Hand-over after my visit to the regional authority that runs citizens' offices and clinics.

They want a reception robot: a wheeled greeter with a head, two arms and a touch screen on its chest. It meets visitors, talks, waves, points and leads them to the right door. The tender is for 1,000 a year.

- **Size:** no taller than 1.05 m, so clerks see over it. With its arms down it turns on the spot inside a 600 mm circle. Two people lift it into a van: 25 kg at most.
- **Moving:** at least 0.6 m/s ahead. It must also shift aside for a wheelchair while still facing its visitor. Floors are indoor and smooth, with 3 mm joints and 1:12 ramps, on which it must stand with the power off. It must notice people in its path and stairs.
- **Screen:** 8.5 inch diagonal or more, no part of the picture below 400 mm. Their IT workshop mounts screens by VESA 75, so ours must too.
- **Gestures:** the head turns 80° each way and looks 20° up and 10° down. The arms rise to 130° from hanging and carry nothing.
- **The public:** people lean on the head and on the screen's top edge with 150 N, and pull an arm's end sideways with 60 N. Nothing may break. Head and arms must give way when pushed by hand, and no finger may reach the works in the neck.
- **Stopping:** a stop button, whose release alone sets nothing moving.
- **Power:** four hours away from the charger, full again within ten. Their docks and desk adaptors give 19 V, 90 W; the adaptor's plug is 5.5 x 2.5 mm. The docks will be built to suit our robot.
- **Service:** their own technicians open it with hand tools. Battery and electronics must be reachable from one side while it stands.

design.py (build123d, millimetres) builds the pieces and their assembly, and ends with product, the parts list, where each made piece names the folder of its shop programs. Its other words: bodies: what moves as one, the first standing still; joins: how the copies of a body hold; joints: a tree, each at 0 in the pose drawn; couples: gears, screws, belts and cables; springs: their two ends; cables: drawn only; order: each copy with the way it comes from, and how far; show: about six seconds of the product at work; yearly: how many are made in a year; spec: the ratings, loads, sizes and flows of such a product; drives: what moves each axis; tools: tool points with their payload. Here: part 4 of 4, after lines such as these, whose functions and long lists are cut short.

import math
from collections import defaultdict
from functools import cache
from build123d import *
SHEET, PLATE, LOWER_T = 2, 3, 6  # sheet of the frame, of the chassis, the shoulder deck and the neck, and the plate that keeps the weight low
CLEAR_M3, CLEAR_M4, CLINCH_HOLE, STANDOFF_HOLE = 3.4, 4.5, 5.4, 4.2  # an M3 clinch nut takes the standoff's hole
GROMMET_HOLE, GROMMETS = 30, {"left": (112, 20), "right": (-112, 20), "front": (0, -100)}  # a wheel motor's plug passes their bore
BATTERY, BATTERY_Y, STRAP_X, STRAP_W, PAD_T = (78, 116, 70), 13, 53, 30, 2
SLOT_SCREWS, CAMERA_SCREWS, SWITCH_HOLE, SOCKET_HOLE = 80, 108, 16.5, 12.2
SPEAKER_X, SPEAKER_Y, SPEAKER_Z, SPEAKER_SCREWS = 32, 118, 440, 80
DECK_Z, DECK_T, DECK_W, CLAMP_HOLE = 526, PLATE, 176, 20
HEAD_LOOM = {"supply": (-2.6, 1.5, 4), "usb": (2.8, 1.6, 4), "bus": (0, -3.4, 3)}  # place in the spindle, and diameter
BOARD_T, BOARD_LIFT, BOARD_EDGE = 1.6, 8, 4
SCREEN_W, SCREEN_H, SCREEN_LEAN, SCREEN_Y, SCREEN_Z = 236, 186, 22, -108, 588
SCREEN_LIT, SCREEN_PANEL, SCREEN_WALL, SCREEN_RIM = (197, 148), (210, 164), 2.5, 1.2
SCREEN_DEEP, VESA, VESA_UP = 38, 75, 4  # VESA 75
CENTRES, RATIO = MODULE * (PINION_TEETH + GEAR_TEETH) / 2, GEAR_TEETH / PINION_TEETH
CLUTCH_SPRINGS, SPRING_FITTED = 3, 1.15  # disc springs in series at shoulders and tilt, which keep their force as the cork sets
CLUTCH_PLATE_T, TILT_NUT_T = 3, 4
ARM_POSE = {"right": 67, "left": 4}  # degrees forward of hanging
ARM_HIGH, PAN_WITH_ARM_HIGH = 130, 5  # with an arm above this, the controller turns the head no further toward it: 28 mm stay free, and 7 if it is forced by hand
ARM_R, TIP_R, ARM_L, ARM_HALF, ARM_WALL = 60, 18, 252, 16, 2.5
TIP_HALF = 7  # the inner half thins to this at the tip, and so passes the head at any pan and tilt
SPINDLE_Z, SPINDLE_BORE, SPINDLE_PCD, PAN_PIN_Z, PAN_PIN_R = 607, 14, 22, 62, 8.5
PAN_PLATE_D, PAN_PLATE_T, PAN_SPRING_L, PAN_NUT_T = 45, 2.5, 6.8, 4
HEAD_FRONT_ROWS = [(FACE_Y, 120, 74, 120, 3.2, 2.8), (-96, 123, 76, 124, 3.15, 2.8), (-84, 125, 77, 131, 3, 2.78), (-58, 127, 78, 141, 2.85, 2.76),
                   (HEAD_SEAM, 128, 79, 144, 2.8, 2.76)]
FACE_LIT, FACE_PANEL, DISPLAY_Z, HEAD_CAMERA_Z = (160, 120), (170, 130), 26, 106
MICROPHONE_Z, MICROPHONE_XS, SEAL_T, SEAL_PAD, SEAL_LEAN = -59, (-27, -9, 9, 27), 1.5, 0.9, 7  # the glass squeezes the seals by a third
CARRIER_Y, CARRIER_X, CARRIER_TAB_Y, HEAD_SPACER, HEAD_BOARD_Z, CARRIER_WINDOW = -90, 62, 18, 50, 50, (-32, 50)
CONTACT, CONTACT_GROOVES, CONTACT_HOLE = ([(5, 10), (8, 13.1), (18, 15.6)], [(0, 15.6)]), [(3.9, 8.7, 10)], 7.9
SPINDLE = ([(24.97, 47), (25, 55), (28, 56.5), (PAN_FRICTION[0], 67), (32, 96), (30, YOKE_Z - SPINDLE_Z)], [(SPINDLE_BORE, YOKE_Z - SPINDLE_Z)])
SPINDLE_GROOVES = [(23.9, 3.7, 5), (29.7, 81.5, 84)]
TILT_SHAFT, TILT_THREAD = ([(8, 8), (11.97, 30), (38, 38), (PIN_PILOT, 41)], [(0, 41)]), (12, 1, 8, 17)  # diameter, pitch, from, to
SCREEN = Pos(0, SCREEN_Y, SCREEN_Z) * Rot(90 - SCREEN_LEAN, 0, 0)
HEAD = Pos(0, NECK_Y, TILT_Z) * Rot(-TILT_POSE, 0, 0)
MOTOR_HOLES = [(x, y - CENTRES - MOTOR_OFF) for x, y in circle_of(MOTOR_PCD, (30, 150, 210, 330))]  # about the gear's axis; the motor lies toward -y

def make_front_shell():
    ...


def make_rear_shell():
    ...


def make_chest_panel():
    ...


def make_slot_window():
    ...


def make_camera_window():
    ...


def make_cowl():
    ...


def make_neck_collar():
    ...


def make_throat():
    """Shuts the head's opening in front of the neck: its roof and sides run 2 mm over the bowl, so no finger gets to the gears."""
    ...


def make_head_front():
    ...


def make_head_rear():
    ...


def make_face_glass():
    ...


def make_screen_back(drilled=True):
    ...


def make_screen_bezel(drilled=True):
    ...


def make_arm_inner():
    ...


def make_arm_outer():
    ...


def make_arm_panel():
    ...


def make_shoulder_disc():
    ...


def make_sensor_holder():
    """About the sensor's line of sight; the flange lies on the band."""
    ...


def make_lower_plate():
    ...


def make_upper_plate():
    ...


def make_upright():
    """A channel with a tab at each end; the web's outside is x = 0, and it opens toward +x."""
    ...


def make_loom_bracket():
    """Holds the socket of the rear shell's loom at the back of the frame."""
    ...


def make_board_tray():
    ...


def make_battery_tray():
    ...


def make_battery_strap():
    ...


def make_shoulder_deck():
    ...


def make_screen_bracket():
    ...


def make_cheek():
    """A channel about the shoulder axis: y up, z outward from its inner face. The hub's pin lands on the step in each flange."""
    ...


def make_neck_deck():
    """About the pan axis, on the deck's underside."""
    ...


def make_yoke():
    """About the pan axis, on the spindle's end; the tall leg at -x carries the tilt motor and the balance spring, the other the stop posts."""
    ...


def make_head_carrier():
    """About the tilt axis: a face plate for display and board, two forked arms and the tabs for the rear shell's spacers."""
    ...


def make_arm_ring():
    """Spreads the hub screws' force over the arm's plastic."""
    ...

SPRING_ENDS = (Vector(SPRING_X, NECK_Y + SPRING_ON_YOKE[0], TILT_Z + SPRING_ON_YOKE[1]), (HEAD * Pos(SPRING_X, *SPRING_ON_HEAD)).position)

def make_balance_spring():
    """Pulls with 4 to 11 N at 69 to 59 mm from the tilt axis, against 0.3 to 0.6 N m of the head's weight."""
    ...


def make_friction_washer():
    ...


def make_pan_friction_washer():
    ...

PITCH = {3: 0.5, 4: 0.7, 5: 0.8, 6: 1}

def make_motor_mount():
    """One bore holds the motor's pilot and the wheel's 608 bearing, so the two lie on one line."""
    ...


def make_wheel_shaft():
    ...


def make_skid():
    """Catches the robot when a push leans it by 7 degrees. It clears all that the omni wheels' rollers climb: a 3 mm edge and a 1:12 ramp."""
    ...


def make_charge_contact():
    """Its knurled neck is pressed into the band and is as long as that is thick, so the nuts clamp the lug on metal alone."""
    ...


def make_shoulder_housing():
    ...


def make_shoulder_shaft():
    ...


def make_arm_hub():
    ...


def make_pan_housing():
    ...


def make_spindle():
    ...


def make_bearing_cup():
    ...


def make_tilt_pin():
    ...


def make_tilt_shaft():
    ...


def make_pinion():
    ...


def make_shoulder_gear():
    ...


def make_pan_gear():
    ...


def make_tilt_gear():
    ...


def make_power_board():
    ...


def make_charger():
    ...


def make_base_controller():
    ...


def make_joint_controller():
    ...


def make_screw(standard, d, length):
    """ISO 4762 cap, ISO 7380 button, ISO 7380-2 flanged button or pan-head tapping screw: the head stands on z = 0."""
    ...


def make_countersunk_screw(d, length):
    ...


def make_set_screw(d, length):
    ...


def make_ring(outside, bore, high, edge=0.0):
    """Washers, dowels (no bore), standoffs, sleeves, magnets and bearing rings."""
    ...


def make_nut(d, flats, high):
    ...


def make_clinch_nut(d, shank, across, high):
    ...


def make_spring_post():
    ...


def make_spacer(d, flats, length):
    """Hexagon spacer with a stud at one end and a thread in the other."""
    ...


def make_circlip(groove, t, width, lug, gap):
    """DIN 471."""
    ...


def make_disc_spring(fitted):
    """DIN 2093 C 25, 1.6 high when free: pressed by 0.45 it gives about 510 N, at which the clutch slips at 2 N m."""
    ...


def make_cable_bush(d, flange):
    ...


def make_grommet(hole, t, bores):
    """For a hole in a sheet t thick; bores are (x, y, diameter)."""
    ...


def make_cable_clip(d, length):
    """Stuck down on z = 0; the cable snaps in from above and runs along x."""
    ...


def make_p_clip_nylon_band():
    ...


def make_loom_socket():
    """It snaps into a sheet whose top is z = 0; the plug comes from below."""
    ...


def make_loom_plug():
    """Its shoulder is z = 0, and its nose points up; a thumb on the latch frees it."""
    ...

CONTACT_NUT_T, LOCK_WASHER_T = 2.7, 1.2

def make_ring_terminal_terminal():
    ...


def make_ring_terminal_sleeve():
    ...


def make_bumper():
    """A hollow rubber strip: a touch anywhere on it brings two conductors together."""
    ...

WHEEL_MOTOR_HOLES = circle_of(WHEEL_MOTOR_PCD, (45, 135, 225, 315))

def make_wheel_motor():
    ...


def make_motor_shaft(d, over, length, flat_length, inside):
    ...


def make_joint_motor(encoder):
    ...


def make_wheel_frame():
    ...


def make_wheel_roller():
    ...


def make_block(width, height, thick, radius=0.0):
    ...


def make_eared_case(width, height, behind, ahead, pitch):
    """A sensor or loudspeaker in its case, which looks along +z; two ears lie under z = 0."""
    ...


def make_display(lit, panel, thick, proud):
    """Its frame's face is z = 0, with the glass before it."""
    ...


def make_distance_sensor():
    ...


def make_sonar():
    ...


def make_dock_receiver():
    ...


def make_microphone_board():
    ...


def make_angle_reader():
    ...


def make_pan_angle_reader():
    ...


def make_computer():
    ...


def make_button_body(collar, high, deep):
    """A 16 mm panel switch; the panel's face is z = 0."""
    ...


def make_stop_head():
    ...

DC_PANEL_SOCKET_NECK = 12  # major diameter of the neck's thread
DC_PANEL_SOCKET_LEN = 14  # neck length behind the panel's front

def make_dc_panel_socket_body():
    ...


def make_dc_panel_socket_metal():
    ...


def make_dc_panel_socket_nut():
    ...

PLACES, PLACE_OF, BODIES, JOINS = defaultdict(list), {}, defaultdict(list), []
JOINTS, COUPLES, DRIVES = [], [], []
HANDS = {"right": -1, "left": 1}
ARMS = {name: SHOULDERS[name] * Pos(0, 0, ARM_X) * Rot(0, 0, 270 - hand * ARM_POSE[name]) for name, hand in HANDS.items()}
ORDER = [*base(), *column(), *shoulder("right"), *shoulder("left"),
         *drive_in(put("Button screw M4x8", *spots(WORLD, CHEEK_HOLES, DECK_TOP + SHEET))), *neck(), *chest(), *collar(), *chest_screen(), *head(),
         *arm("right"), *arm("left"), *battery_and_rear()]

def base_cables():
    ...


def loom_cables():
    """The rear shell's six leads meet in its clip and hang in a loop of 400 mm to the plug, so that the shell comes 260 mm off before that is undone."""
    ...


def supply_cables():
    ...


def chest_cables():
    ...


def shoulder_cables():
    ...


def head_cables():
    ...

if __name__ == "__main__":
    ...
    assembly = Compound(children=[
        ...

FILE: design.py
        *[at * make_sensor_holder() for at in PLACES["Sensor holder"]],  # Sensor holder
        *[at * make_front_shell() for at in PLACES["Front shell"]],  # Front shell
        *[at * make_rear_shell() for at in PLACES["Rear shell"]],  # Rear shell
        *[at * make_chest_panel() for at in PLACES["Chest panel"]],  # Chest panel
        *[at * make_slot_window() for at in PLACES["Slot window"]],  # Slot window
        *[at * make_camera_window() for at in PLACES["Camera window"]],  # Camera window
        *[at * make_cowl() for at in PLACES["Cowl"]],  # Cowl
        *[at * make_neck_collar() for at in PLACES["Neck collar"]],  # Neck collar
        *[at * make_throat() for at in PLACES["Throat"]],  # Throat
        *[at * make_head_front() for at in PLACES["Head front"]],  # Head front
        *[at * make_head_rear() for at in PLACES["Head rear"]],  # Head rear
        *[at * make_face_glass() for at in PLACES["Face glass"]],  # Face glass
        *[at * make_screen_back() for at in PLACES["Screen back"]],  # Screen back
        *[at * make_screen_bezel() for at in PLACES["Screen bezel"]],  # Screen bezel
        *[at * make_arm_inner() for at in PLACES["Arm inner"]],  # Arm inner
        *[at * make_arm_outer() for at in PLACES["Arm outer"]],  # Arm outer
        *[at * make_arm_panel() for at in PLACES["Arm panel"]],  # Arm panel
        *[at * make_shoulder_disc() for at in PLACES["Shoulder disc"]],  # Shoulder disc
        *[at * make_lower_plate() for at in PLACES["Lower plate"]],  # Lower plate
        *[at * make_upper_plate() for at in PLACES["Upper plate"]],  # Upper plate
        *[at * make_upright() for at in PLACES["Upright"]],  # Upright
        *[at * make_loom_bracket() for at in PLACES["Loom bracket"]],  # Loom bracket
        *[at * make_board_tray() for at in PLACES["Board tray"]],  # Board tray
        *[at * make_battery_tray() for at in PLACES["Battery tray"]],  # Battery tray
        *[at * make_battery_strap() for at in PLACES["Battery strap"]],  # Battery strap
        *[at * make_shoulder_deck() for at in PLACES["Shoulder deck"]],  # Shoulder deck
        *[at * make_screen_bracket() for at in PLACES["Screen bracket"]],  # Screen bracket
        *[at * make_cheek() for at in PLACES["Cheek"]],  # Cheek
        *[at * make_neck_deck() for at in PLACES["Neck deck"]],  # Neck deck
        *[at * make_yoke() for at in PLACES["Yoke"]],  # Yoke
        *[at * make_head_carrier() for at in PLACES["Head carrier"]],  # Head carrier
        *[at * make_arm_ring() for at in PLACES["Arm ring"]],  # Arm ring
        *[at * make_motor_mount() for at in PLACES["Motor mount"]],  # Motor mount
        *[at * make_shoulder_housing() for at in PLACES["Shoulder housing"]],  # Shoulder housing
        *[at * make_arm_hub() for at in PLACES["Arm hub"]],  # Arm hub
        *[at * make_pan_housing() for at in PLACES["Pan housing"]],  # Pan housing
        *[at * make_spindle() for at in PLACES["Spindle"]],  # Spindle
        *[at * make_bearing_cup() for at in PLACES["Bearing cup"]],  # Bearing cup
        *[at * make_wheel_shaft() for at in PLACES["Wheel shaft"]],  # Wheel shaft
        *[at * make_shoulder_shaft() for at in PLACES["Shoulder shaft"]],  # Shoulder shaft
        *[at * make_tilt_pin() for at in PLACES["Tilt pin"]],  # Tilt pin
        *[at * make_tilt_shaft() for at in PLACES["Tilt shaft"]],  # Tilt shaft
        *[at * make_pinion() for at in PLACES["Pinion"]],  # Pinion
        *[at * make_pan_gear() for at in PLACES["Pan gear"]],  # Pan gear
        *[at * make_tilt_gear() for at in PLACES["Tilt gear"]],  # Tilt gear
        *[at * make_shoulder_gear() for at in PLACES["Shoulder gear"]],  # Shoulder gear
        *[at * make_balance_spring() for at in PLACES["Balance spring"]],  # Balance spring
        *[at * make_skid() for at in PLACES["Skid"]],  # Skid
        *[at * make_charge_contact() for at in PLACES["Charge contact"]],  # Charge contact
        *[at * make_friction_washer() for at in PLACES["Friction washer"]],  # Friction washer
        *[at * make_pan_friction_washer() for at in PLACES["Pan friction washer"]],  # Pan friction washer
        *[at * make_power_board() for at in PLACES["Power board"]],  # Power board
        *[at * make_charger() for at in PLACES["Charger"]],  # Charger
        *[at * make_base_controller() for at in PLACES["Base controller"]],  # Base controller
        *[at * make_joint_controller() for at in PLACES["Joint controller"]],  # Joint controller
        *[at * make_wheel_motor() for at in PLACES["Wheel motor"]],  # Wheel motor
        *[at * make_motor_shaft(8, 7, 20, 15, 6.9) for at in PLACES["Wheel motor shaft"]],  # Wheel motor shaft
        *[at * make_joint_motor(True) for at in PLACES["Joint motor"]],  # Joint motor
        *[at * make_motor_shaft(6, 5.5, 21, 12, 5.9) for at in PLACES["Joint motor shaft"]],  # Joint motor shaft
        *[at * make_joint_motor(False) for at in PLACES["Tilt motor"]],  # Tilt motor
        *[at * make_motor_shaft(6, 5.5, 21, 12, 5.9) for at in PLACES["Tilt motor shaft"]],  # Tilt motor shaft
        *[at * make_wheel_frame() for at in PLACES["Wheel frame"]],  # Wheel frame
        *[at * make_wheel_roller() for at in PLACES["Wheel roller"]],  # Wheel roller
        *[at * make_ring(22, 12.6, 7, 0.3) for at in PLACES["Bearing 608 outer ring"]],  # Bearing 608 outer ring
        *[at * make_ring(12.5, 8, 7, 0.3) for at in PLACES["Bearing 608 inner ring"]],  # Bearing 608 inner ring
        *[at * make_ring(24, 15.9, 6, 0.3) for at in PLACES["Bearing 6901 outer ring"]],  # Bearing 6901 outer ring
        *[at * make_ring(15.8, 12, 6, 0.3) for at in PLACES["Bearing 6901 inner ring"]],  # Bearing 6901 inner ring
        *[at * make_ring(37, 28.9, 7, 0.3) for at in PLACES["Bearing 6805 outer ring"]],  # Bearing 6805 outer ring
        *[at * make_ring(28.8, 25, 7, 0.3) for at in PLACES["Bearing 6805 inner ring"]],  # Bearing 6805 inner ring
        *[at * make_block(*BATTERY, 6) for at in PLACES["Battery"]],  # Battery
        *[at * make_block(60, STRAP_W, PAD_T) for at in PLACES["Battery pad"]],  # Battery pad
        *[at * make_computer() for at in PLACES["Computer"]],  # Computer
        *[at * make_display(SCREEN_LIT, SCREEN_PANEL, 5, SCREEN_WALL) for at in PLACES["Chest display"]],  # Chest display
        *[at * make_display(FACE_LIT, FACE_PANEL, 5, 2) for at in PLACES["Face display"]],  # Face display
        *[at * make_block(56, 16, 8, 2) for at in PLACES["USB hub"]],  # USB hub
        *[at * make_block(44, 9, 5) for at in PLACES["Head camera"]],  # Head camera
        *[at * make_microphone_board() for at in PLACES["Microphone board"]],  # Microphone board
        *[at * make_ring(6, 3, SEAL_T) for at in PLACES["Microphone seal"]],  # Microphone seal
        *[at * make_eared_case(88, 22, 9, 11, CAMERA_SCREWS) for at in PLACES["Depth camera"]],  # Depth camera
        *[at * make_eared_case(66, 12, 4, 8, SLOT_SCREWS) for at in PLACES["Presence sensor"]],  # Presence sensor
        *[at * make_sonar() for at in PLACES["Ultrasonic sensor"]],  # Ultrasonic sensor
        *[at * make_distance_sensor() for at in PLACES["Distance sensor"]],  # Distance sensor
        *[at * make_bumper() for at in PLACES["Bumper"]],  # Bumper
        *[at * make_dock_receiver() for at in PLACES["Dock receiver"]],  # Dock receiver
        *[at * make_angle_reader() for at in PLACES["Angle reader"]],  # Angle reader
        *[at * make_pan_angle_reader() for at in PLACES["Pan angle reader"]],  # Pan angle reader
        *[at * make_ring(20, 12.05, 3) for at in PLACES["Shoulder magnet"]],  # Shoulder magnet
        *[at * make_ring(35, 25.02, 3) for at in PLACES["Pan magnet"]],  # Pan magnet
        *[at * make_ring(20, 8.05, 3) for at in PLACES["Tilt magnet"]],  # Tilt magnet
        *[at * make_ring(60, 48, 3) for at in PLACES["Light ring"]],  # Light ring
        *[at * make_eared_case(68, 30, 14, 3, SPEAKER_SCREWS) for at in PLACES["Loudspeaker"]],  # Loudspeaker
        *[at * make_button_body(20, 5, 28) for at in PLACES["Stop button"]],  # Stop button
        *[at * make_stop_head() for at in PLACES["Stop button head"]],  # Stop button head
        *[at * make_button_body(18, 2, 24) for at in PLACES["Power switch"]],  # Power switch
        *[at * make_ring(13.1, 0, 4, 0.4) for at in PLACES["Power switch cap"]],  # Power switch cap
        *[at * make_nut(16, 19, 3) for at in PLACES["Switch nut"]],  # Switch nut
        *[at * make_dc_panel_socket_body() for at in PLACES["Charge socket"]],  # Charge socket
        *[at * make_dc_panel_socket_metal() for at in PLACES["Socket contacts"]],  # Socket contacts
        *[at * make_dc_panel_socket_nut() for at in PLACES["Socket nut"]],  # Socket nut
        *[at * make_loom_socket() for at in PLACES["Loom socket"]],  # Loom socket
        *[at * make_loom_plug() for at in PLACES["Loom plug"]],  # Loom plug
        *[at * make_p_clip_nylon_band() for at in PLACES["Loom clip"]],  # Loom clip
        *[at * make_grommet(GROMMET_HOLE, PLATE, ((0, 0, GROMMET_HOLE - 5),)) for at in PLACES["Grommet"]],  # Grommet
        *[at * make_grommet(CLAMP_HOLE, DECK_T, tuple(HEAD_LOOM.values())) for at in PLACES["Loom clamp"]],  # Loom clamp
        *[at * make_cable_clip(2.6, 7) for at in PLACES["Cable clip"]],  # Cable clip
        *[at * make_cable_bush(6, 9) for at in PLACES["Shaft bush"]],  # Shaft bush
        *[at * make_cable_bush(SPINDLE_BORE, 14.8) for at in PLACES["Spindle bush"]],  # Spindle bush
        *[at * make_spring_post() for at in PLACES["Spring post"]],  # Spring post
        *[at * make_disc_spring(SPRING_FITTED) for at in PLACES["Clutch spring"]],  # Clutch spring
        *[at * make_disc_spring(SPRING_FITTED) for at in PLACES["Tilt clutch spring"]],  # Tilt clutch spring
        *[at * make_ring(37, 13, CLUTCH_PLATE_T) for at in PLACES["Clutch plate"]],  # Clutch plate
        *[at * make_ring(PAN_PLATE_D, 32.1, PAN_PLATE_T) for at in PLACES["Pan clutch plate"]],  # Pan clutch plate
        *[at * make_ring(PAN_PLATE_D - 1, 36, PAN_SPRING_L) for at in PLACES["Pan clutch spring"]],  # Pan clutch spring
        *[at * make_nut(32, 36, PAN_NUT_T) for at in PLACES["Pan clutch nut"]],  # Pan clutch nut
        *[at * make_ring(12, 4.3, 1) for at in PLACES["Axle washer"]],  # Axle washer
        *[at * make_circlip(11.5, 1, 1.8, 3.3, 3.3) for at in PLACES["Circlip 12"]],  # Circlip 12
        *[at * make_circlip(23.9, 1.2, 3, 4.4, 4.2) for at in PLACES["Circlip 25"]],  # Circlip 25
        *[at * make_spacer(4, 7, 8) for at in PLACES["Pan stop post"]],  # Pan stop post
        *[at * make_spacer(4, 7, 8) for at in PLACES["Tilt stop post"]],  # Tilt stop post
        *[at * make_spacer(3, 5.5, HEAD_SPACER) for at in PLACES["Head spacer"]],  # Head spacer
        *[at * make_ring(6, 0, 40, 0.5) for at in PLACES["Arm stop pin"]],  # Arm stop pin
        *[at * make_ring(6, 0, 20, 0.5) for at in PLACES["Pan stop pin"]],  # Pan stop pin
        *[at * make_ring(6, 0, 40, 0.5) for at in PLACES["Tilt stop pin"]],  # Tilt stop pin
        *[at * make_nut(10, 16, 5) for at in PLACES["Clutch nut"]],  # Clutch nut
        *[at * make_nut(TILT_THREAD[0], 17, TILT_NUT_T) for at in PLACES["Tilt clutch nut"]],  # Tilt clutch nut
        *[at * make_nut(5, 8, CONTACT_NUT_T) for at in PLACES["Contact nut"]],  # Contact nut
        *[at * make_ring(15, 5.3, 1) for at in PLACES["Contact washer"]],  # Contact washer
        *[at * make_ring(9.2, 5.1, LOCK_WASHER_T) for at in PLACES["Lock washer"]],  # Lock washer
        *[at * make_ring_terminal_terminal() for at in PLACES["Ring terminal"]],  # Ring terminal
        *[at * make_ring_terminal_sleeve() for at in PLACES["Terminal sleeve"]],  # Terminal sleeve
        *[at * make_clinch_nut(3, STANDOFF_HOLE, 6.3, 1.5) for at in PLACES["Clinch nut M3"]],  # Clinch nut M3
        *[at * make_clinch_nut(4, CLINCH_HOLE, 7.9, 2) for at in PLACES["Clinch nut M4"]],  # Clinch nut M4
        *[at * make_ring(STANDOFF_HOLE, 3, BOARD_LIFT) for at in PLACES["Board standoff"]],  # Board standoff
        *[at * make_screw("ISO7380", 3, 5) for at in PLACES["Button screw M3x5"]],  # Button screw M3x5
        *[at * make_screw("ISO7380", 3, 6) for at in PLACES["Button screw M3x6"]],  # Button screw M3x6
        *[at * make_screw("ISO7380", 3, 8) for at in PLACES["Button screw M3x8"]],  # Button screw M3x8
        *[at * make_screw("ISO7380", 4, 10) for at in PLACES["Button screw M4x10"]],  # Button screw M4x10
        *[at * make_screw("ISO7380", 4, 16) for at in PLACES["Button screw M4x16"]],  # Button screw M4x16
        *[at * make_screw("ISO7380", 4, 8) for at in PLACES["Button screw M4x8"]],  # Button screw M4x8
        *[at * make_screw("ISO4762", 3, 10) for at in PLACES["Cap screw M3x10"]],  # Cap screw M3x10
        *[at * make_screw("ISO4762", 3, 35) for at in PLACES["Cap screw M3x35"]],  # Cap screw M3x35
        *[at * make_screw("ISO4762", 4, 10) for at in PLACES["Cap screw M4x10"]],  # Cap screw M4x10
        *[at * make_screw("ISO4762", 4, 12) for at in PLACES["Cap screw M4x12"]],  # Cap screw M4x12
        *[at * make_screw("ISO4762", 4, 60) for at in PLACES["Cap screw M4x60"]],  # Cap screw M4x60
        *[at * make_screw("ISO7380-2", 3, 6) for at in PLACES["Flange screw M3x6"]],  # Flange screw M3x6
        *[at * make_screw("ISO7380-2", 4, 8) for at in PLACES["Flange screw M4x8"]],  # Flange screw M4x8
        *[at * make_screw("ISO7380-2", 4, 10) for at in PLACES["Flange screw M4x10"]],  # Flange screw M4x10
        *[at * make_set_screw(4, 12) for at in PLACES["Set screw M4x12"]],  # Set screw M4x12
        *[at * make_set_screw(4, 4) for at in PLACES["Set screw M4x4"]],  # Set screw M4x4
        *[at * make_set_screw(4, 5) for at in PLACES["Set screw M4x5"]],  # Set screw M4x5
        *[at * make_countersunk_screw(2.2, 9.5) for at in PLACES["Countersunk screw 2.2x9.5"]],  # Countersunk screw 2.2x9.5
        *[at * make_screw("TAPPING", 2.9, 13) for at in PLACES["Tapping screw 2.9x13"]],  # Tapping screw 2.9x13
        *[at * make_screw("TAPPING", 2.9, 9.5) for at in PLACES["Tapping screw 2.9x9.5"]],  # Tapping screw 2.9x9.5
        *[at * make_screw("TAPPING", 4.2, 13) for at in PLACES["Tapping screw 4.2x13"]],  # Tapping screw 4.2x13
    ])


def made(folder, material, finish, **more):
    return {"folder": folder, "material": material, "finish": finish, **more}


def bought(name, material, finish, grams, **more):
    return {"bought": name, "material": material, "finish": finish, "grams": grams, **more}


def thread(d, start, end, pitch=None, male=False, at=(0, 0)):
    return {"male": male, "d": d, "pitch": pitch or PITCH[d], "from": [*at, start], "to": [*at, end]}


def flange_screw(d, length, grams):
    return bought(f"flanged button screw ISO 7380-2 M{d} x {length}, nylon patch", "steel", "zinc steel", grams, threads=[thread(d, -length, 0, male=True)])


WHEEL_MOTOR = ("flat brushless motor 42 mm with a 36 mm planetary gearbox, 12 V, 30 W, 27:1, 111 rpm, 1.4 N m, with Hall sensors, a driver limited to 3.5 A "
               "and a spring-applied brake of 0.03 N m, whose coil takes 0.17 A")
JOINT_MOTOR = "gear motor 37 mm, 12 V, 35 rpm, 0.7 N m, encoder for 3.3 V"
TILT_MOTOR = "gear motor 37 mm, 12 V, 20 rpm, 0.9 N m"
OMNI_WHEEL = "double-row omni wheel 100 x 36, eight rollers, 8 mm D bore"
STOP_SWITCH = "emergency stop button 16 mm, 30 mm head, twist release, 2 NC, 24 V 5 A"
POWER_SWITCH = "latching push switch 16 mm, 24 V 10 A"
BARREL_SOCKET, RING_TERMINAL = "DC barrel socket, panel 5.5 x 2.5, M12, 24 V 5 A", "crimp ring terminal M5, red, 0.5-1.5 mm2"
LOOM_CONNECTOR = "16 ways at 4.2 pitch, high-current contacts, 9 A each"
STOP_POST = bought("steel hexagon spacer M4 x 8 with a stud of 8", "steel", "zinc steel", 3, threads=[thread(4, -8, 0, male=True)])
MOTOR_THREADS = [thread(3, 0, -4.5, at=(x, y + CENTRES)) for x, y in MOTOR_HOLES]
RIGHT_UP = ARM_HIGH - ARM_POSE["right"]

product = {
    "name": "Reception robot with chest screen",
    "yearly": 1000,
    "pieces": {
        "Base pan": made("base_pan", "ABS", "#3c3e46 plastic"),
        "Base band": made("base_band", "ABS", "#f4f5f7 plastic"),
        "Sensor holder": made("sensor_holder", "ABS", "#f4f5f7 plastic"),
        "Front shell": made("front_shell", "ABS", "#f4f5f7 plastic"),
        "Rear shell": made("rear_shell", "ABS", "#f4f5f7 plastic"),
        "Chest panel": made("chest_panel", "ABS", "#b4b8be paint"),
        "Slot window": made("slot_window", "PC", "#101014 plastic"),  # black to the eye and clear to infrared, as is the camera window
        "Camera window": made("camera_window", "PC", "#101014 plastic"),
        "Cowl": made("cowl", "ABS", "#b4b8be paint"),
        "Neck collar": made("neck_collar", "ABS", "#b4b8be paint"),
        "Throat": made("throat", "ABS", "#f4f5f7 plastic"),
        "Head front": made("head_front", "ABS", "#f4f5f7 plastic"),
        "Head rear": made("head_rear", "ABS", "#f4f5f7 plastic"),
        "Face glass": made("face_glass", "PC", "#101014 plastic"),  # smoked, so that the face display shines through
        "Screen back": made("screen_back", "PC-ABS", "#d5d8dc plastic"),
        "Screen bezel": made("screen_bezel", "PC-ABS", "#101014 plastic"),
        "Arm inner": made("arm_inner", "ABS", "#f4f5f7 plastic"),
        "Arm outer": made("arm_outer", "ABS", "#f4f5f7 plastic"),
        "Arm panel": made("arm_panel", "ABS", "#969ba2 paint"),
        "Shoulder disc": made("shoulder_disc", "ABS", "#a9c0dc plastic"),  # translucent ABS
        "Lower plate": made("lower_plate", "structural steel S355", "zinc steel"),
        "Upper plate": made("upper_plate", "structural steel S355", "zinc steel"),
        "Upright": made("upright", "structural steel S355", "zinc steel"),  # all the sheet steel is the bending grade S355MC
        "Loom bracket": made("loom_bracket", "structural steel S355", "zinc steel"),
        "Board tray": made("board_tray", "aluminium 5052-H32", "aluminium"),
        "Battery tray": made("battery_tray", "structural steel S355", "zinc steel"),
        "Battery strap": made("battery_strap", "structural steel S355", "zinc steel"),
        "Shoulder deck": made("shoulder_deck", "structural steel S355", "zinc steel"),
        "Screen bracket": made("screen_bracket", "structural steel S355", "zinc steel"),
        "Cheek": made("cheek", "structural steel S355", "zinc steel"),
        "Neck deck": made("neck_deck", "structural steel S355", "zinc steel"),
        "Yoke": made("yoke", "structural steel S355", "zinc steel"),
        "Head carrier": made("head_carrier", "aluminium 5052-H32", "aluminium"),
        "Arm ring": made("arm_ring", "structural steel S355", "zinc steel"),
        "Motor mount": made("motor_mount", "aluminium 6061-T6", "aluminium"),
        "Shoulder housing": made("shoulder_housing", "aluminium 6061-T6", "aluminium"),
        "Arm hub": made("arm_hub", "aluminium 6061-T6", "aluminium"),
        "Pan housing": made("pan_housing", "aluminium 6061-T6", "aluminium"),
        "Spindle": made("spindle", "aluminium 6061-T6", "aluminium", threads=[thread(32, SPINDLE_GROOVES[1][2], SPINDLE[0][4][1], 1.5, male=True)]),
        "Bearing cup": made("bearing_cup", "aluminium 6061-T6", "aluminium"),
        "Wheel shaft": made("wheel_shaft", "stainless steel 303", "stainless steel"),
        "Shoulder shaft": made("shoulder_shaft", "stainless steel 303", "stainless steel", threads=[thread(10, 92, 99, 0.75, male=True)]),
        "Tilt pin": made("tilt_pin", "stainless steel 303", "stainless steel"),
        "Tilt shaft": made("tilt_shaft", "stainless steel 303", "stainless steel", threads=[thread(TILT_THREAD[0], *TILT_THREAD[2:], TILT_THREAD[1], male=True)]),
        "Pinion": made("pinion", "steel C45", "blackened steel"),
        "Pan gear": made("pan_gear", "steel C45", "blackened steel"),
        "Tilt gear": made("tilt_gear", "steel C45", "blackened steel"),
        "Shoulder gear": made("shoulder_gear", "acetal (POM)", "#f0ece0 plastic"),
        "Balance spring": made("balance_spring", "spring steel", "steel"),
        "Skid": made("skid", "acetal (POM)", "black plastic"),
        "Charge contact": made("charge_contact", "brass C360", "nickel", threads=[thread(5, 0, CONTACT_GROOVES[0][1], male=True)]),
        "Friction washer": made("friction_washer", "cork", "cork"),  # rubber-bonded friction cork
        "Pan friction washer": made("pan_friction_washer", "cork", "cork"),
        "Power board": made("power_board", "FR4", "green plastic"),
        "Charger": made("charger", "FR4", "green plastic"),
        "Base controller": made("base_controller", "FR4", "green plastic"),
        "Joint controller": made("joint_controller", "FR4", "green plastic"),
        "Wheel motor": bought(WHEEL_MOTOR, "steel", "steel", 420, threads=[thread(3, 0, -7, at=p) for p in WHEEL_MOTOR_HOLES]),
        "Wheel motor shaft": bought(WHEEL_MOTOR, "steel C45", "steel", 11),
        "Joint motor": bought(JOINT_MOTOR, "steel", "zinc steel", 175, threads=MOTOR_THREADS),
        "Joint motor shaft": bought(JOINT_MOTOR, "steel", "steel", 7),
        "Tilt motor": bought(TILT_MOTOR, "steel", "zinc steel", 165, threads=MOTOR_THREADS),
        "Tilt motor shaft": bought(TILT_MOTOR, "steel", "steel", 7),
        "Wheel frame": bought(OMNI_WHEEL, "aluminium", "aluminium", 220),
        "Wheel roller": bought(OMNI_WHEEL, "rubber", "black rubber", 9),
        "Bearing 608 outer ring": {"bought": "BEARING 608"},
        "Bearing 608 inner ring": {"bought": "BEARING 608"},
        "Bearing 6901 outer ring": {"bought": "BEARING 6901"},
        "Bearing 6901 inner ring": {"bought": "BEARING 6901"},
        "Bearing 6805 outer ring": {"bought": "BEARING 6805"},
        "Bearing 6805 inner ring": {"bought": "BEARING 6805"},
        "Battery": bought("lithium-ion battery pack 11.1 V 20 Ah, 3S8P 18650, with fuse, a 30 A protection board that reads its thermistor, and a second thermistor for the charger",
                          "lithium cells in a sleeve", "blue plastic", 1300),
        "Battery pad": bought("self-adhesive foam pad 60 x 30 x 3, squeezed to 2", "foam", "black foam", 1),
        "Computer": bought("Android computer board, quad-core 1.8 GHz, 4 GB, 12 V 12 W, with heat sink, amplifier, 1.5 A USB ports, CAN and Wi-Fi", "FR4", "green plastic", 190),
        "Chest display": bought("9.7 inch touch display 1024 x 768, 5 V 5 W", "glass", "#4a5060 plastic", 420),
        "Face display": bought("7.9 inch USB display 1024 x 768, 5 V 3 W", "glass", "#4a5060 plastic", 190),
        "USB hub": bought("USB 2 hub module, three ports, 5 V 0.3 W", "FR4", "black plastic", 8),
        "Head camera": bought("USB camera module 1080p, 5 V 1 W", "FR4", "black plastic", 5),
        "Microphone board": bought("USB microphone array, four capsules, 5 V 0.5 W", "FR4", "green plastic", 5),
        "Microphone seal": bought("self-adhesive foam ring 6 x 3 x 1.5", "foam", "black foam", 0.1),
        "Depth camera": bought("USB depth camera, 5 V 2 W", "aluminium", "black plastic", 70),
        "Presence sensor": bought("infrared presence sensor bar, 5 V 0.3 W", "ABS", "black plastic", 12),
        "Ultrasonic sensor": bought("ultrasonic distance sensor 16 mm, 5 V 0.1 W", "aluminium", "aluminium", 6),
        "Distance sensor": bought("infrared distance sensor, 50 to 600 mm, with a looped-through bus, 5 V 0.1 W", "PC", "#30323a plastic", 3),
        "Bumper": bought("self-adhesive pressure-sensitive safety edge 12 x 8, made up as a ring of 344 bore, with an 8k2 end resistor", "rubber EPDM", "#3c3e46 rubber", 70),
        "Dock receiver": bought("infrared receiver for a dock's two beams, M16 x 1 barrel, 3.3 V 0.01 W", "PC", "black plastic", 5, threads=[thread(16, -14, 0, 1, male=True)]),
        "Angle reader": bought("reader of a hollow-shaft magnetic angle encoder, 12 bit, 3.3 V 0.1 W", "PA6", "black plastic", 9),
        "Pan angle reader": bought("reader of a hollow-shaft magnetic angle encoder for a 25 mm shaft, 12 bit, 3.3 V 0.1 W", "PA6", "black plastic", 13),
        "Shoulder magnet": bought("ring magnet 20 x 12 x 3, magnetised across", "ferrite", "black ferrite", 3),
        "Pan magnet": bought("ring magnet 35 x 25 x 3, magnetised across", "ferrite", "black ferrite", 7),
        "Tilt magnet": bought("ring magnet 20 x 8 x 3, magnetised across", "ferrite", "black ferrite", 4),
        "Light ring": bought("LED ring 60 mm, blue, 5 V 0.5 W", "FR4", "white plastic", 5),
        "Loudspeaker": bought("boxed loudspeaker 68 x 30 x 17, 4 ohm, 3 W", "ABS", "black plastic", 35),
        "Stop button": bought(STOP_SWITCH, "PA6", "yellow plastic", 10, threads=[thread(16, -10, 0, 1, male=True)]),
        "Stop button head": bought(STOP_SWITCH, "PA6", "red plastic", 6),
        "Power switch": bought(POWER_SWITCH, "stainless steel", "stainless steel", 12, threads=[thread(16, -10, 0, 1, male=True)]),
        "Power switch cap": bought(POWER_SWITCH, "stainless steel", "stainless steel", 3),
        "Switch nut": bought("panel nut M16 x 1", "brass", "nickel", 3, threads=[thread(16, 0, 3, 1)]),
        "Charge socket": bought(BARREL_SOCKET, "pa6, glass-filled", "black plastic", 2, threads=[thread(DC_PANEL_SOCKET_NECK, -DC_PANEL_SOCKET_LEN, 0, 1, male=True)]),
        "Socket contacts": bought(BARREL_SOCKET, "brass, nickel-plated", "nickel", 0.55),

        "Socket nut": bought(BARREL_SOCKET, "brass, nickel-plated", "nickel", 2, threads=[thread(DC_PANEL_SOCKET_NECK, -6.3, -2, 1)]),
        "Loom socket": bought(f"snap-in panel socket, {LOOM_CONNECTOR}", "PA6", "white plastic", 9),
        "Loom plug": bought(f"keyed plug with a latch, {LOOM_CONNECTOR}", "PA6", "white plastic", 8),
        "Loom clip": bought("nylon P-clip 12 mm, 10 wide, M4, black", "PA6", "black plastic", 1),
        "Grommet": bought("push-in rubber grommet, 25 bore, for a 30 mm hole in 3 mm plate", "rubber", "black rubber", 3),
        "Loom clamp": bought("slit rubber strain-relief grommet for three cables of 4, 4 and 3 mm, for a 20 mm hole in 3 mm sheet", "rubber", "black rubber", 2),
        "Cable clip": bought("self-adhesive nylon clip for a 2.5 mm cable", "PA6", "black plastic", 0.2),
        "Shaft bush": bought("slit nylon cable bush for a 6 mm hole", "PA6", "black plastic", 0.2),
        "Spindle bush": bought("slit nylon cable bush for a 14 mm hole", "PA6", "black plastic", 0.4),
        "Spring post": bought("grooved anchor post for a tension spring, 5 x 25, slotted head, with an M3 stud of 5", "steel", "zinc steel", 4, threads=[thread(3, -5, 0, male=True)]),
        "Clutch spring": bought("disc spring 25 x 12.2 x 0.7, 1.6 high when free, pressed to 1.15", "spring steel", "blackened steel", 2),
        "Tilt clutch spring": bought("disc spring 25 x 12.2 x 0.7, 1.6 high when free, pressed to 1.15", "spring steel", "blackened steel", 2),
        "Clutch plate": bought("large or penny washer ISO7093 M12, 37 x 3, zinc steel", "steel", "zinc steel", 22),
        "Pan clutch plate": bought("supporting ring 32 x 45 x 2.5, spring steel, DIN 988", "spring steel", "blackened steel", 15),
        "Pan clutch spring": bought("multi-turn wave spring 44 x 36, 90 N/mm, 9.9 high when free, pressed to 6.8", "spring steel", "steel", 9),
        "Pan clutch nut": bought("thin hexagon lock nut M32 x 1.5, 36 across flats", "brass", "nickel", 12, threads=[thread(32, 0, PAN_NUT_T, 1.5)]),
        "Axle washer": bought("large or penny washer ISO7093 M4, 12 x 1, zinc steel", "steel", "zinc steel", 0.8),
        "Circlip 12": bought("shaft circlip DIN 471 12 x 1, groove 11.5 x 1.1", "spring steel", "blackened steel", 0.5),
        "Circlip 25": bought("shaft circlip DIN 471 25 x 1.2, groove 23.9 x 1.3", "spring steel", "blackened steel", 1.9),
        "Pan stop post": STOP_POST,
        "Tilt stop post": STOP_POST,
        "Head spacer": bought("aluminium hexagon spacer M3 x 50 with a stud of 6", "aluminium", "aluminium", 3.5, threads=[thread(3, -6, 0, male=True), thread(3, HEAD_SPACER, HEAD_SPACER - 6)]),
        "Arm stop pin": bought("hardened dowel pin 6 m6 x 40, steel, ISO 8734", "hardened steel, 60 HRC", "ground steel", 8.9),
        "Pan stop pin": bought("hardened dowel pin 6 m6 x 20, steel, ISO 8734", "hardened steel, 60 HRC", "ground steel", 4.4),
        "Tilt stop pin": bought("hardened dowel pin 6 m6 x 40, steel, ISO 8734", "hardened steel, 60 HRC", "ground steel", 8.9),
        "Clutch nut": {"bought": "ISO4035 M10x0.75"},
        "Tilt clutch nut": bought("thin panel nut M12x1, hexagon 17, 4 thick, brass", "brass", "nickel", 5, threads=[thread(TILT_THREAD[0], 0, TILT_NUT_T, TILT_THREAD[1])]),
        "Contact nut": bought("thin hexagon nut M5, ISO 4035, brass", "brass", "nickel", 0.9, threads=[thread(5, 0, CONTACT_NUT_T)]),
        "Contact washer": bought("large or penny washer ISO7093 M5, 15 x 1, zinc steel", "steel", "zinc steel", 1.2),
        "Lock washer": bought("spring lock washer M5, DIN 127 B, 5.1 x 9.2 x 1.2", "spring steel", "zinc steel", 0.4),  # pressed flat
        "Ring terminal": bought(RING_TERMINAL, "copper, tinned", "tin", 0.5),
        "Terminal sleeve": bought(RING_TERMINAL, "pvc", "red plastic", 0.08),
        "Clinch nut M3": {"bought": "CLINCH M3"},
        "Clinch nut M4": {"bought": "CLINCH M4"},
        "Board standoff": {"bought": "STANDOFF M3x8"},
        "Button screw M3x5": {"bought": "ISO7380 M3x5"},
        "Button screw M3x6": {"bought": "ISO7380 M3x6"},
        "Button screw M3x8": {"bought": "ISO7380 M3x8"},
        "Button screw M4x10": {"bought": "ISO7380 M4x10"},
        "Button screw M4x16": {"bought": "ISO7380 M4x16"},
        "Button screw M4x8": {"bought": "ISO7380 M4x8"},
        "Cap screw M3x10": {"bought": "ISO4762 M3x10"},
        "Cap screw M3x35": {"bought": "ISO4762 M3x35"},
        "Cap screw M4x10": {"bought": "ISO4762 M4x10"},
        "Cap screw M4x12": {"bought": "ISO4762 M4x12"},
        "Cap screw M4x60": {"bought": "ISO4762 M4x60"},
        "Flange screw M3x6": flange_screw(3, 6, 0.6),
        "Flange screw M4x8": flange_screw(4, 8, 1.4),
        "Flange screw M4x10": flange_screw(4, 10, 1.6),
        "Set screw M4x12": {"bought": "ISO4026 M4x12"},
        "Set screw M4x4": {"bought": "ISO4026 M4x4"},
        "Set screw M4x5": {"bought": "ISO4026 M4x5"},
        "Countersunk screw 2.2x9.5": bought("countersunk screw for plastics 2.2 x 9.5, cross recess", "steel", "zinc steel", 0.25, threads=[thread(2.2, -9.5, -1, -1, male=True)]),
        "Tapping screw 2.9x13": {"bought": "TAPPING 2.9x13"},
        "Tapping screw 2.9x9.5": {"bought": "TAPPING 2.9x9.5"},
        "Tapping screw 4.2x13": {"bought": "TAPPING 4.2x13"},
    },
    "bodies": dict(BODIES),
    # Screws and nuts that clamp metal only go in with medium thread locker, which must not touch a moulding. The gears' teeth are greased.
    # The flanged screws on plastic are locked by their patch, and tightened to 0.6 N m (M4) or 0.25 N m (M3): 17 MPa on the seat at most.
    "joins": JOINS,
    "joints": JOINTS,
    "couples": COUPLES,
    "drives": DRIVES,
    "springs": [{"copy": "Balance spring-1", "from": ["neck", list(SPRING_ENDS[0])], "to": ["head", list(SPRING_ENDS[1])]}],
    "tools": [{"on": f"Arm inner-{k + 1}", "at": list((ARMS[side] * Pos(ARM_L + TIP_R, 0)).position), "payload_kg": 0} for k, side in enumerate(HANDS)],
    # Battery, 11.1 V (9.6 to 12.6), XT60 plug, 25 A fuse, 20 A at the peak. The power board's gauge measures its volts and the current in and out.
    # Charger: 19 V from a 90 W dock or adaptor (it bears 15 to 28), each through a diode of its own and each sensed; with the socket in use the robot stays put.
    # It draws 4 A at most, and charges with 3 A up to 12.6 V in 7.5 hours; it ends at 0.6 A, after 9 hours, or with the pack outside 0 to 45 C.
    # Switched rail, by two diodes from the 19 V while that is there and else from the battery, 8 A fuse, through the power switch:
    # a 9 to 36 V converter gives 12 V for the computer (2.5 A), the relays and the wheels' brakes (0.5 A); the controllers' logic has a 1 A fuse.
    # Motor rail, through a 30 A relay: base controller 10.5 A (15 A fuse, XT30), joint controller 3.3 A (5 A, VH), head controller 1.1 A (2 A, PH) at the peak.
    # The stop button's first contact drops that relay, its self-holding partner and the three brakes; the second tells the base controller.
    # Releasing it starts nothing: only a fresh pulse from the controller does, after a touch on the screen.
    # Each controller makes 5 V 0.5 A for its sensors and light rings, and 3.3 V for encoders, angle readers and the dock receiver.
    # Base controller: speed, direction and Hall pulses of the three wheel motors' own drivers (3.5 A peak), the switch of their brakes, three buses looped through
    # eleven sensors, the bumper, the dock receiver, the power board's signals, and a gyro and accelerometer. That reads slope and speeding up or braking as one sum,
    # which is kept to 1.5 m/s2 in a stop going ahead (2.3 lifts a wheel) and to 1.2 otherwise (1.8); on a ramp the robot goes at 0.3 m/s, and stops in 70 mm.
    # Joint controller: an H-bridge (1.1 A limit), encoder inputs and an angle reader each for the shoulders and the pan; two light rings.
    # Head controller, the same board: H-bridge of the tilt motor, and its angle reader; its other sockets are spare. A CAN bus joins all three to the computer.
    # Computer: chest display, depth camera, presence and ultrasonic sensor, loudspeakers, and the head's USB hub with display, camera and microphones.
    # Leads are threaded with their plugs on, and the slit bushes go on after: PH plugs (11 across) down the spindle, SH plugs (4) through the shoulder shafts,
    # VH plugs (22) up through the grommets.
    "cables": [*base_cables(), *supply_cables(), *loom_cables(), *chest_cables(), *shoulder_cables(), *head_cables()],
    "order": ORDER,
    "show": [
        {"move": {"right wheel": -300, "left wheel": 300, "pan": -45}, "seconds": 1.2},
        {"light": True, "move": {"right wheel": -420, "left wheel": 180, "rear wheel": -120, "right shoulder": RIGHT_UP, "tilt": 15, "pan": -PAN_WITH_ARM_HIGH}, "seconds": 1.2},
        {"move": {"right shoulder": RIGHT_UP - 40, "tilt": -5}, "seconds": 0.7},
        {"move": {"right shoulder": RIGHT_UP, "tilt": -18, "pan": 0}, "seconds": 0.7},
        {"move": {"right shoulder": 0, "left shoulder": 95, "pan": 55, "tilt": 10}, "seconds": 1.5},
        {"move": {"left shoulder": 0, "pan": 0, "tilt": 0}, "seconds": 1.5},
    ],
    "spec": {"grams": 22400,
             "size": [None, None, 980], "mates": [["Screen back-1", f"VESA {VESA}"]], "volts": 11.1, "watts": 40, "run_hours": 4,
             # A hand leans on the head and on the screen, and pulls an arm until the robot tips. Each of the four joints then slips its clutch,
             # so that its gearbox feels 0.7 N m, and the hand's 15 to 18 N m go into the steel stops.
             "loads": [{"on": "Head front-1", "newtons": 150, "way": [0, 0, -1], "at": list((HEAD * Pos(0, HEAD_FRONT_ROWS[2][0], HEAD_FRONT_ROWS[2][3])).position)},
                       {"on": "Screen back-1", "newtons": 150, "way": [0, 0, -1], "at": list((SCREEN * Pos(0, SCREEN_H / 2, -5)).position)},
                       {"on": "Arm inner-2", "newtons": 60, "way": [1, 0, 0], "at": list((ARMS["left"] * Pos(ARM_L, 0, -TIP_HALF)).position)},
                       *[{"joint": drive["joint"], "newton_metres": 3 if drive["joint"] in ("pan", "tilt") else drive["peak"]} for drive in DRIVES]]},
}
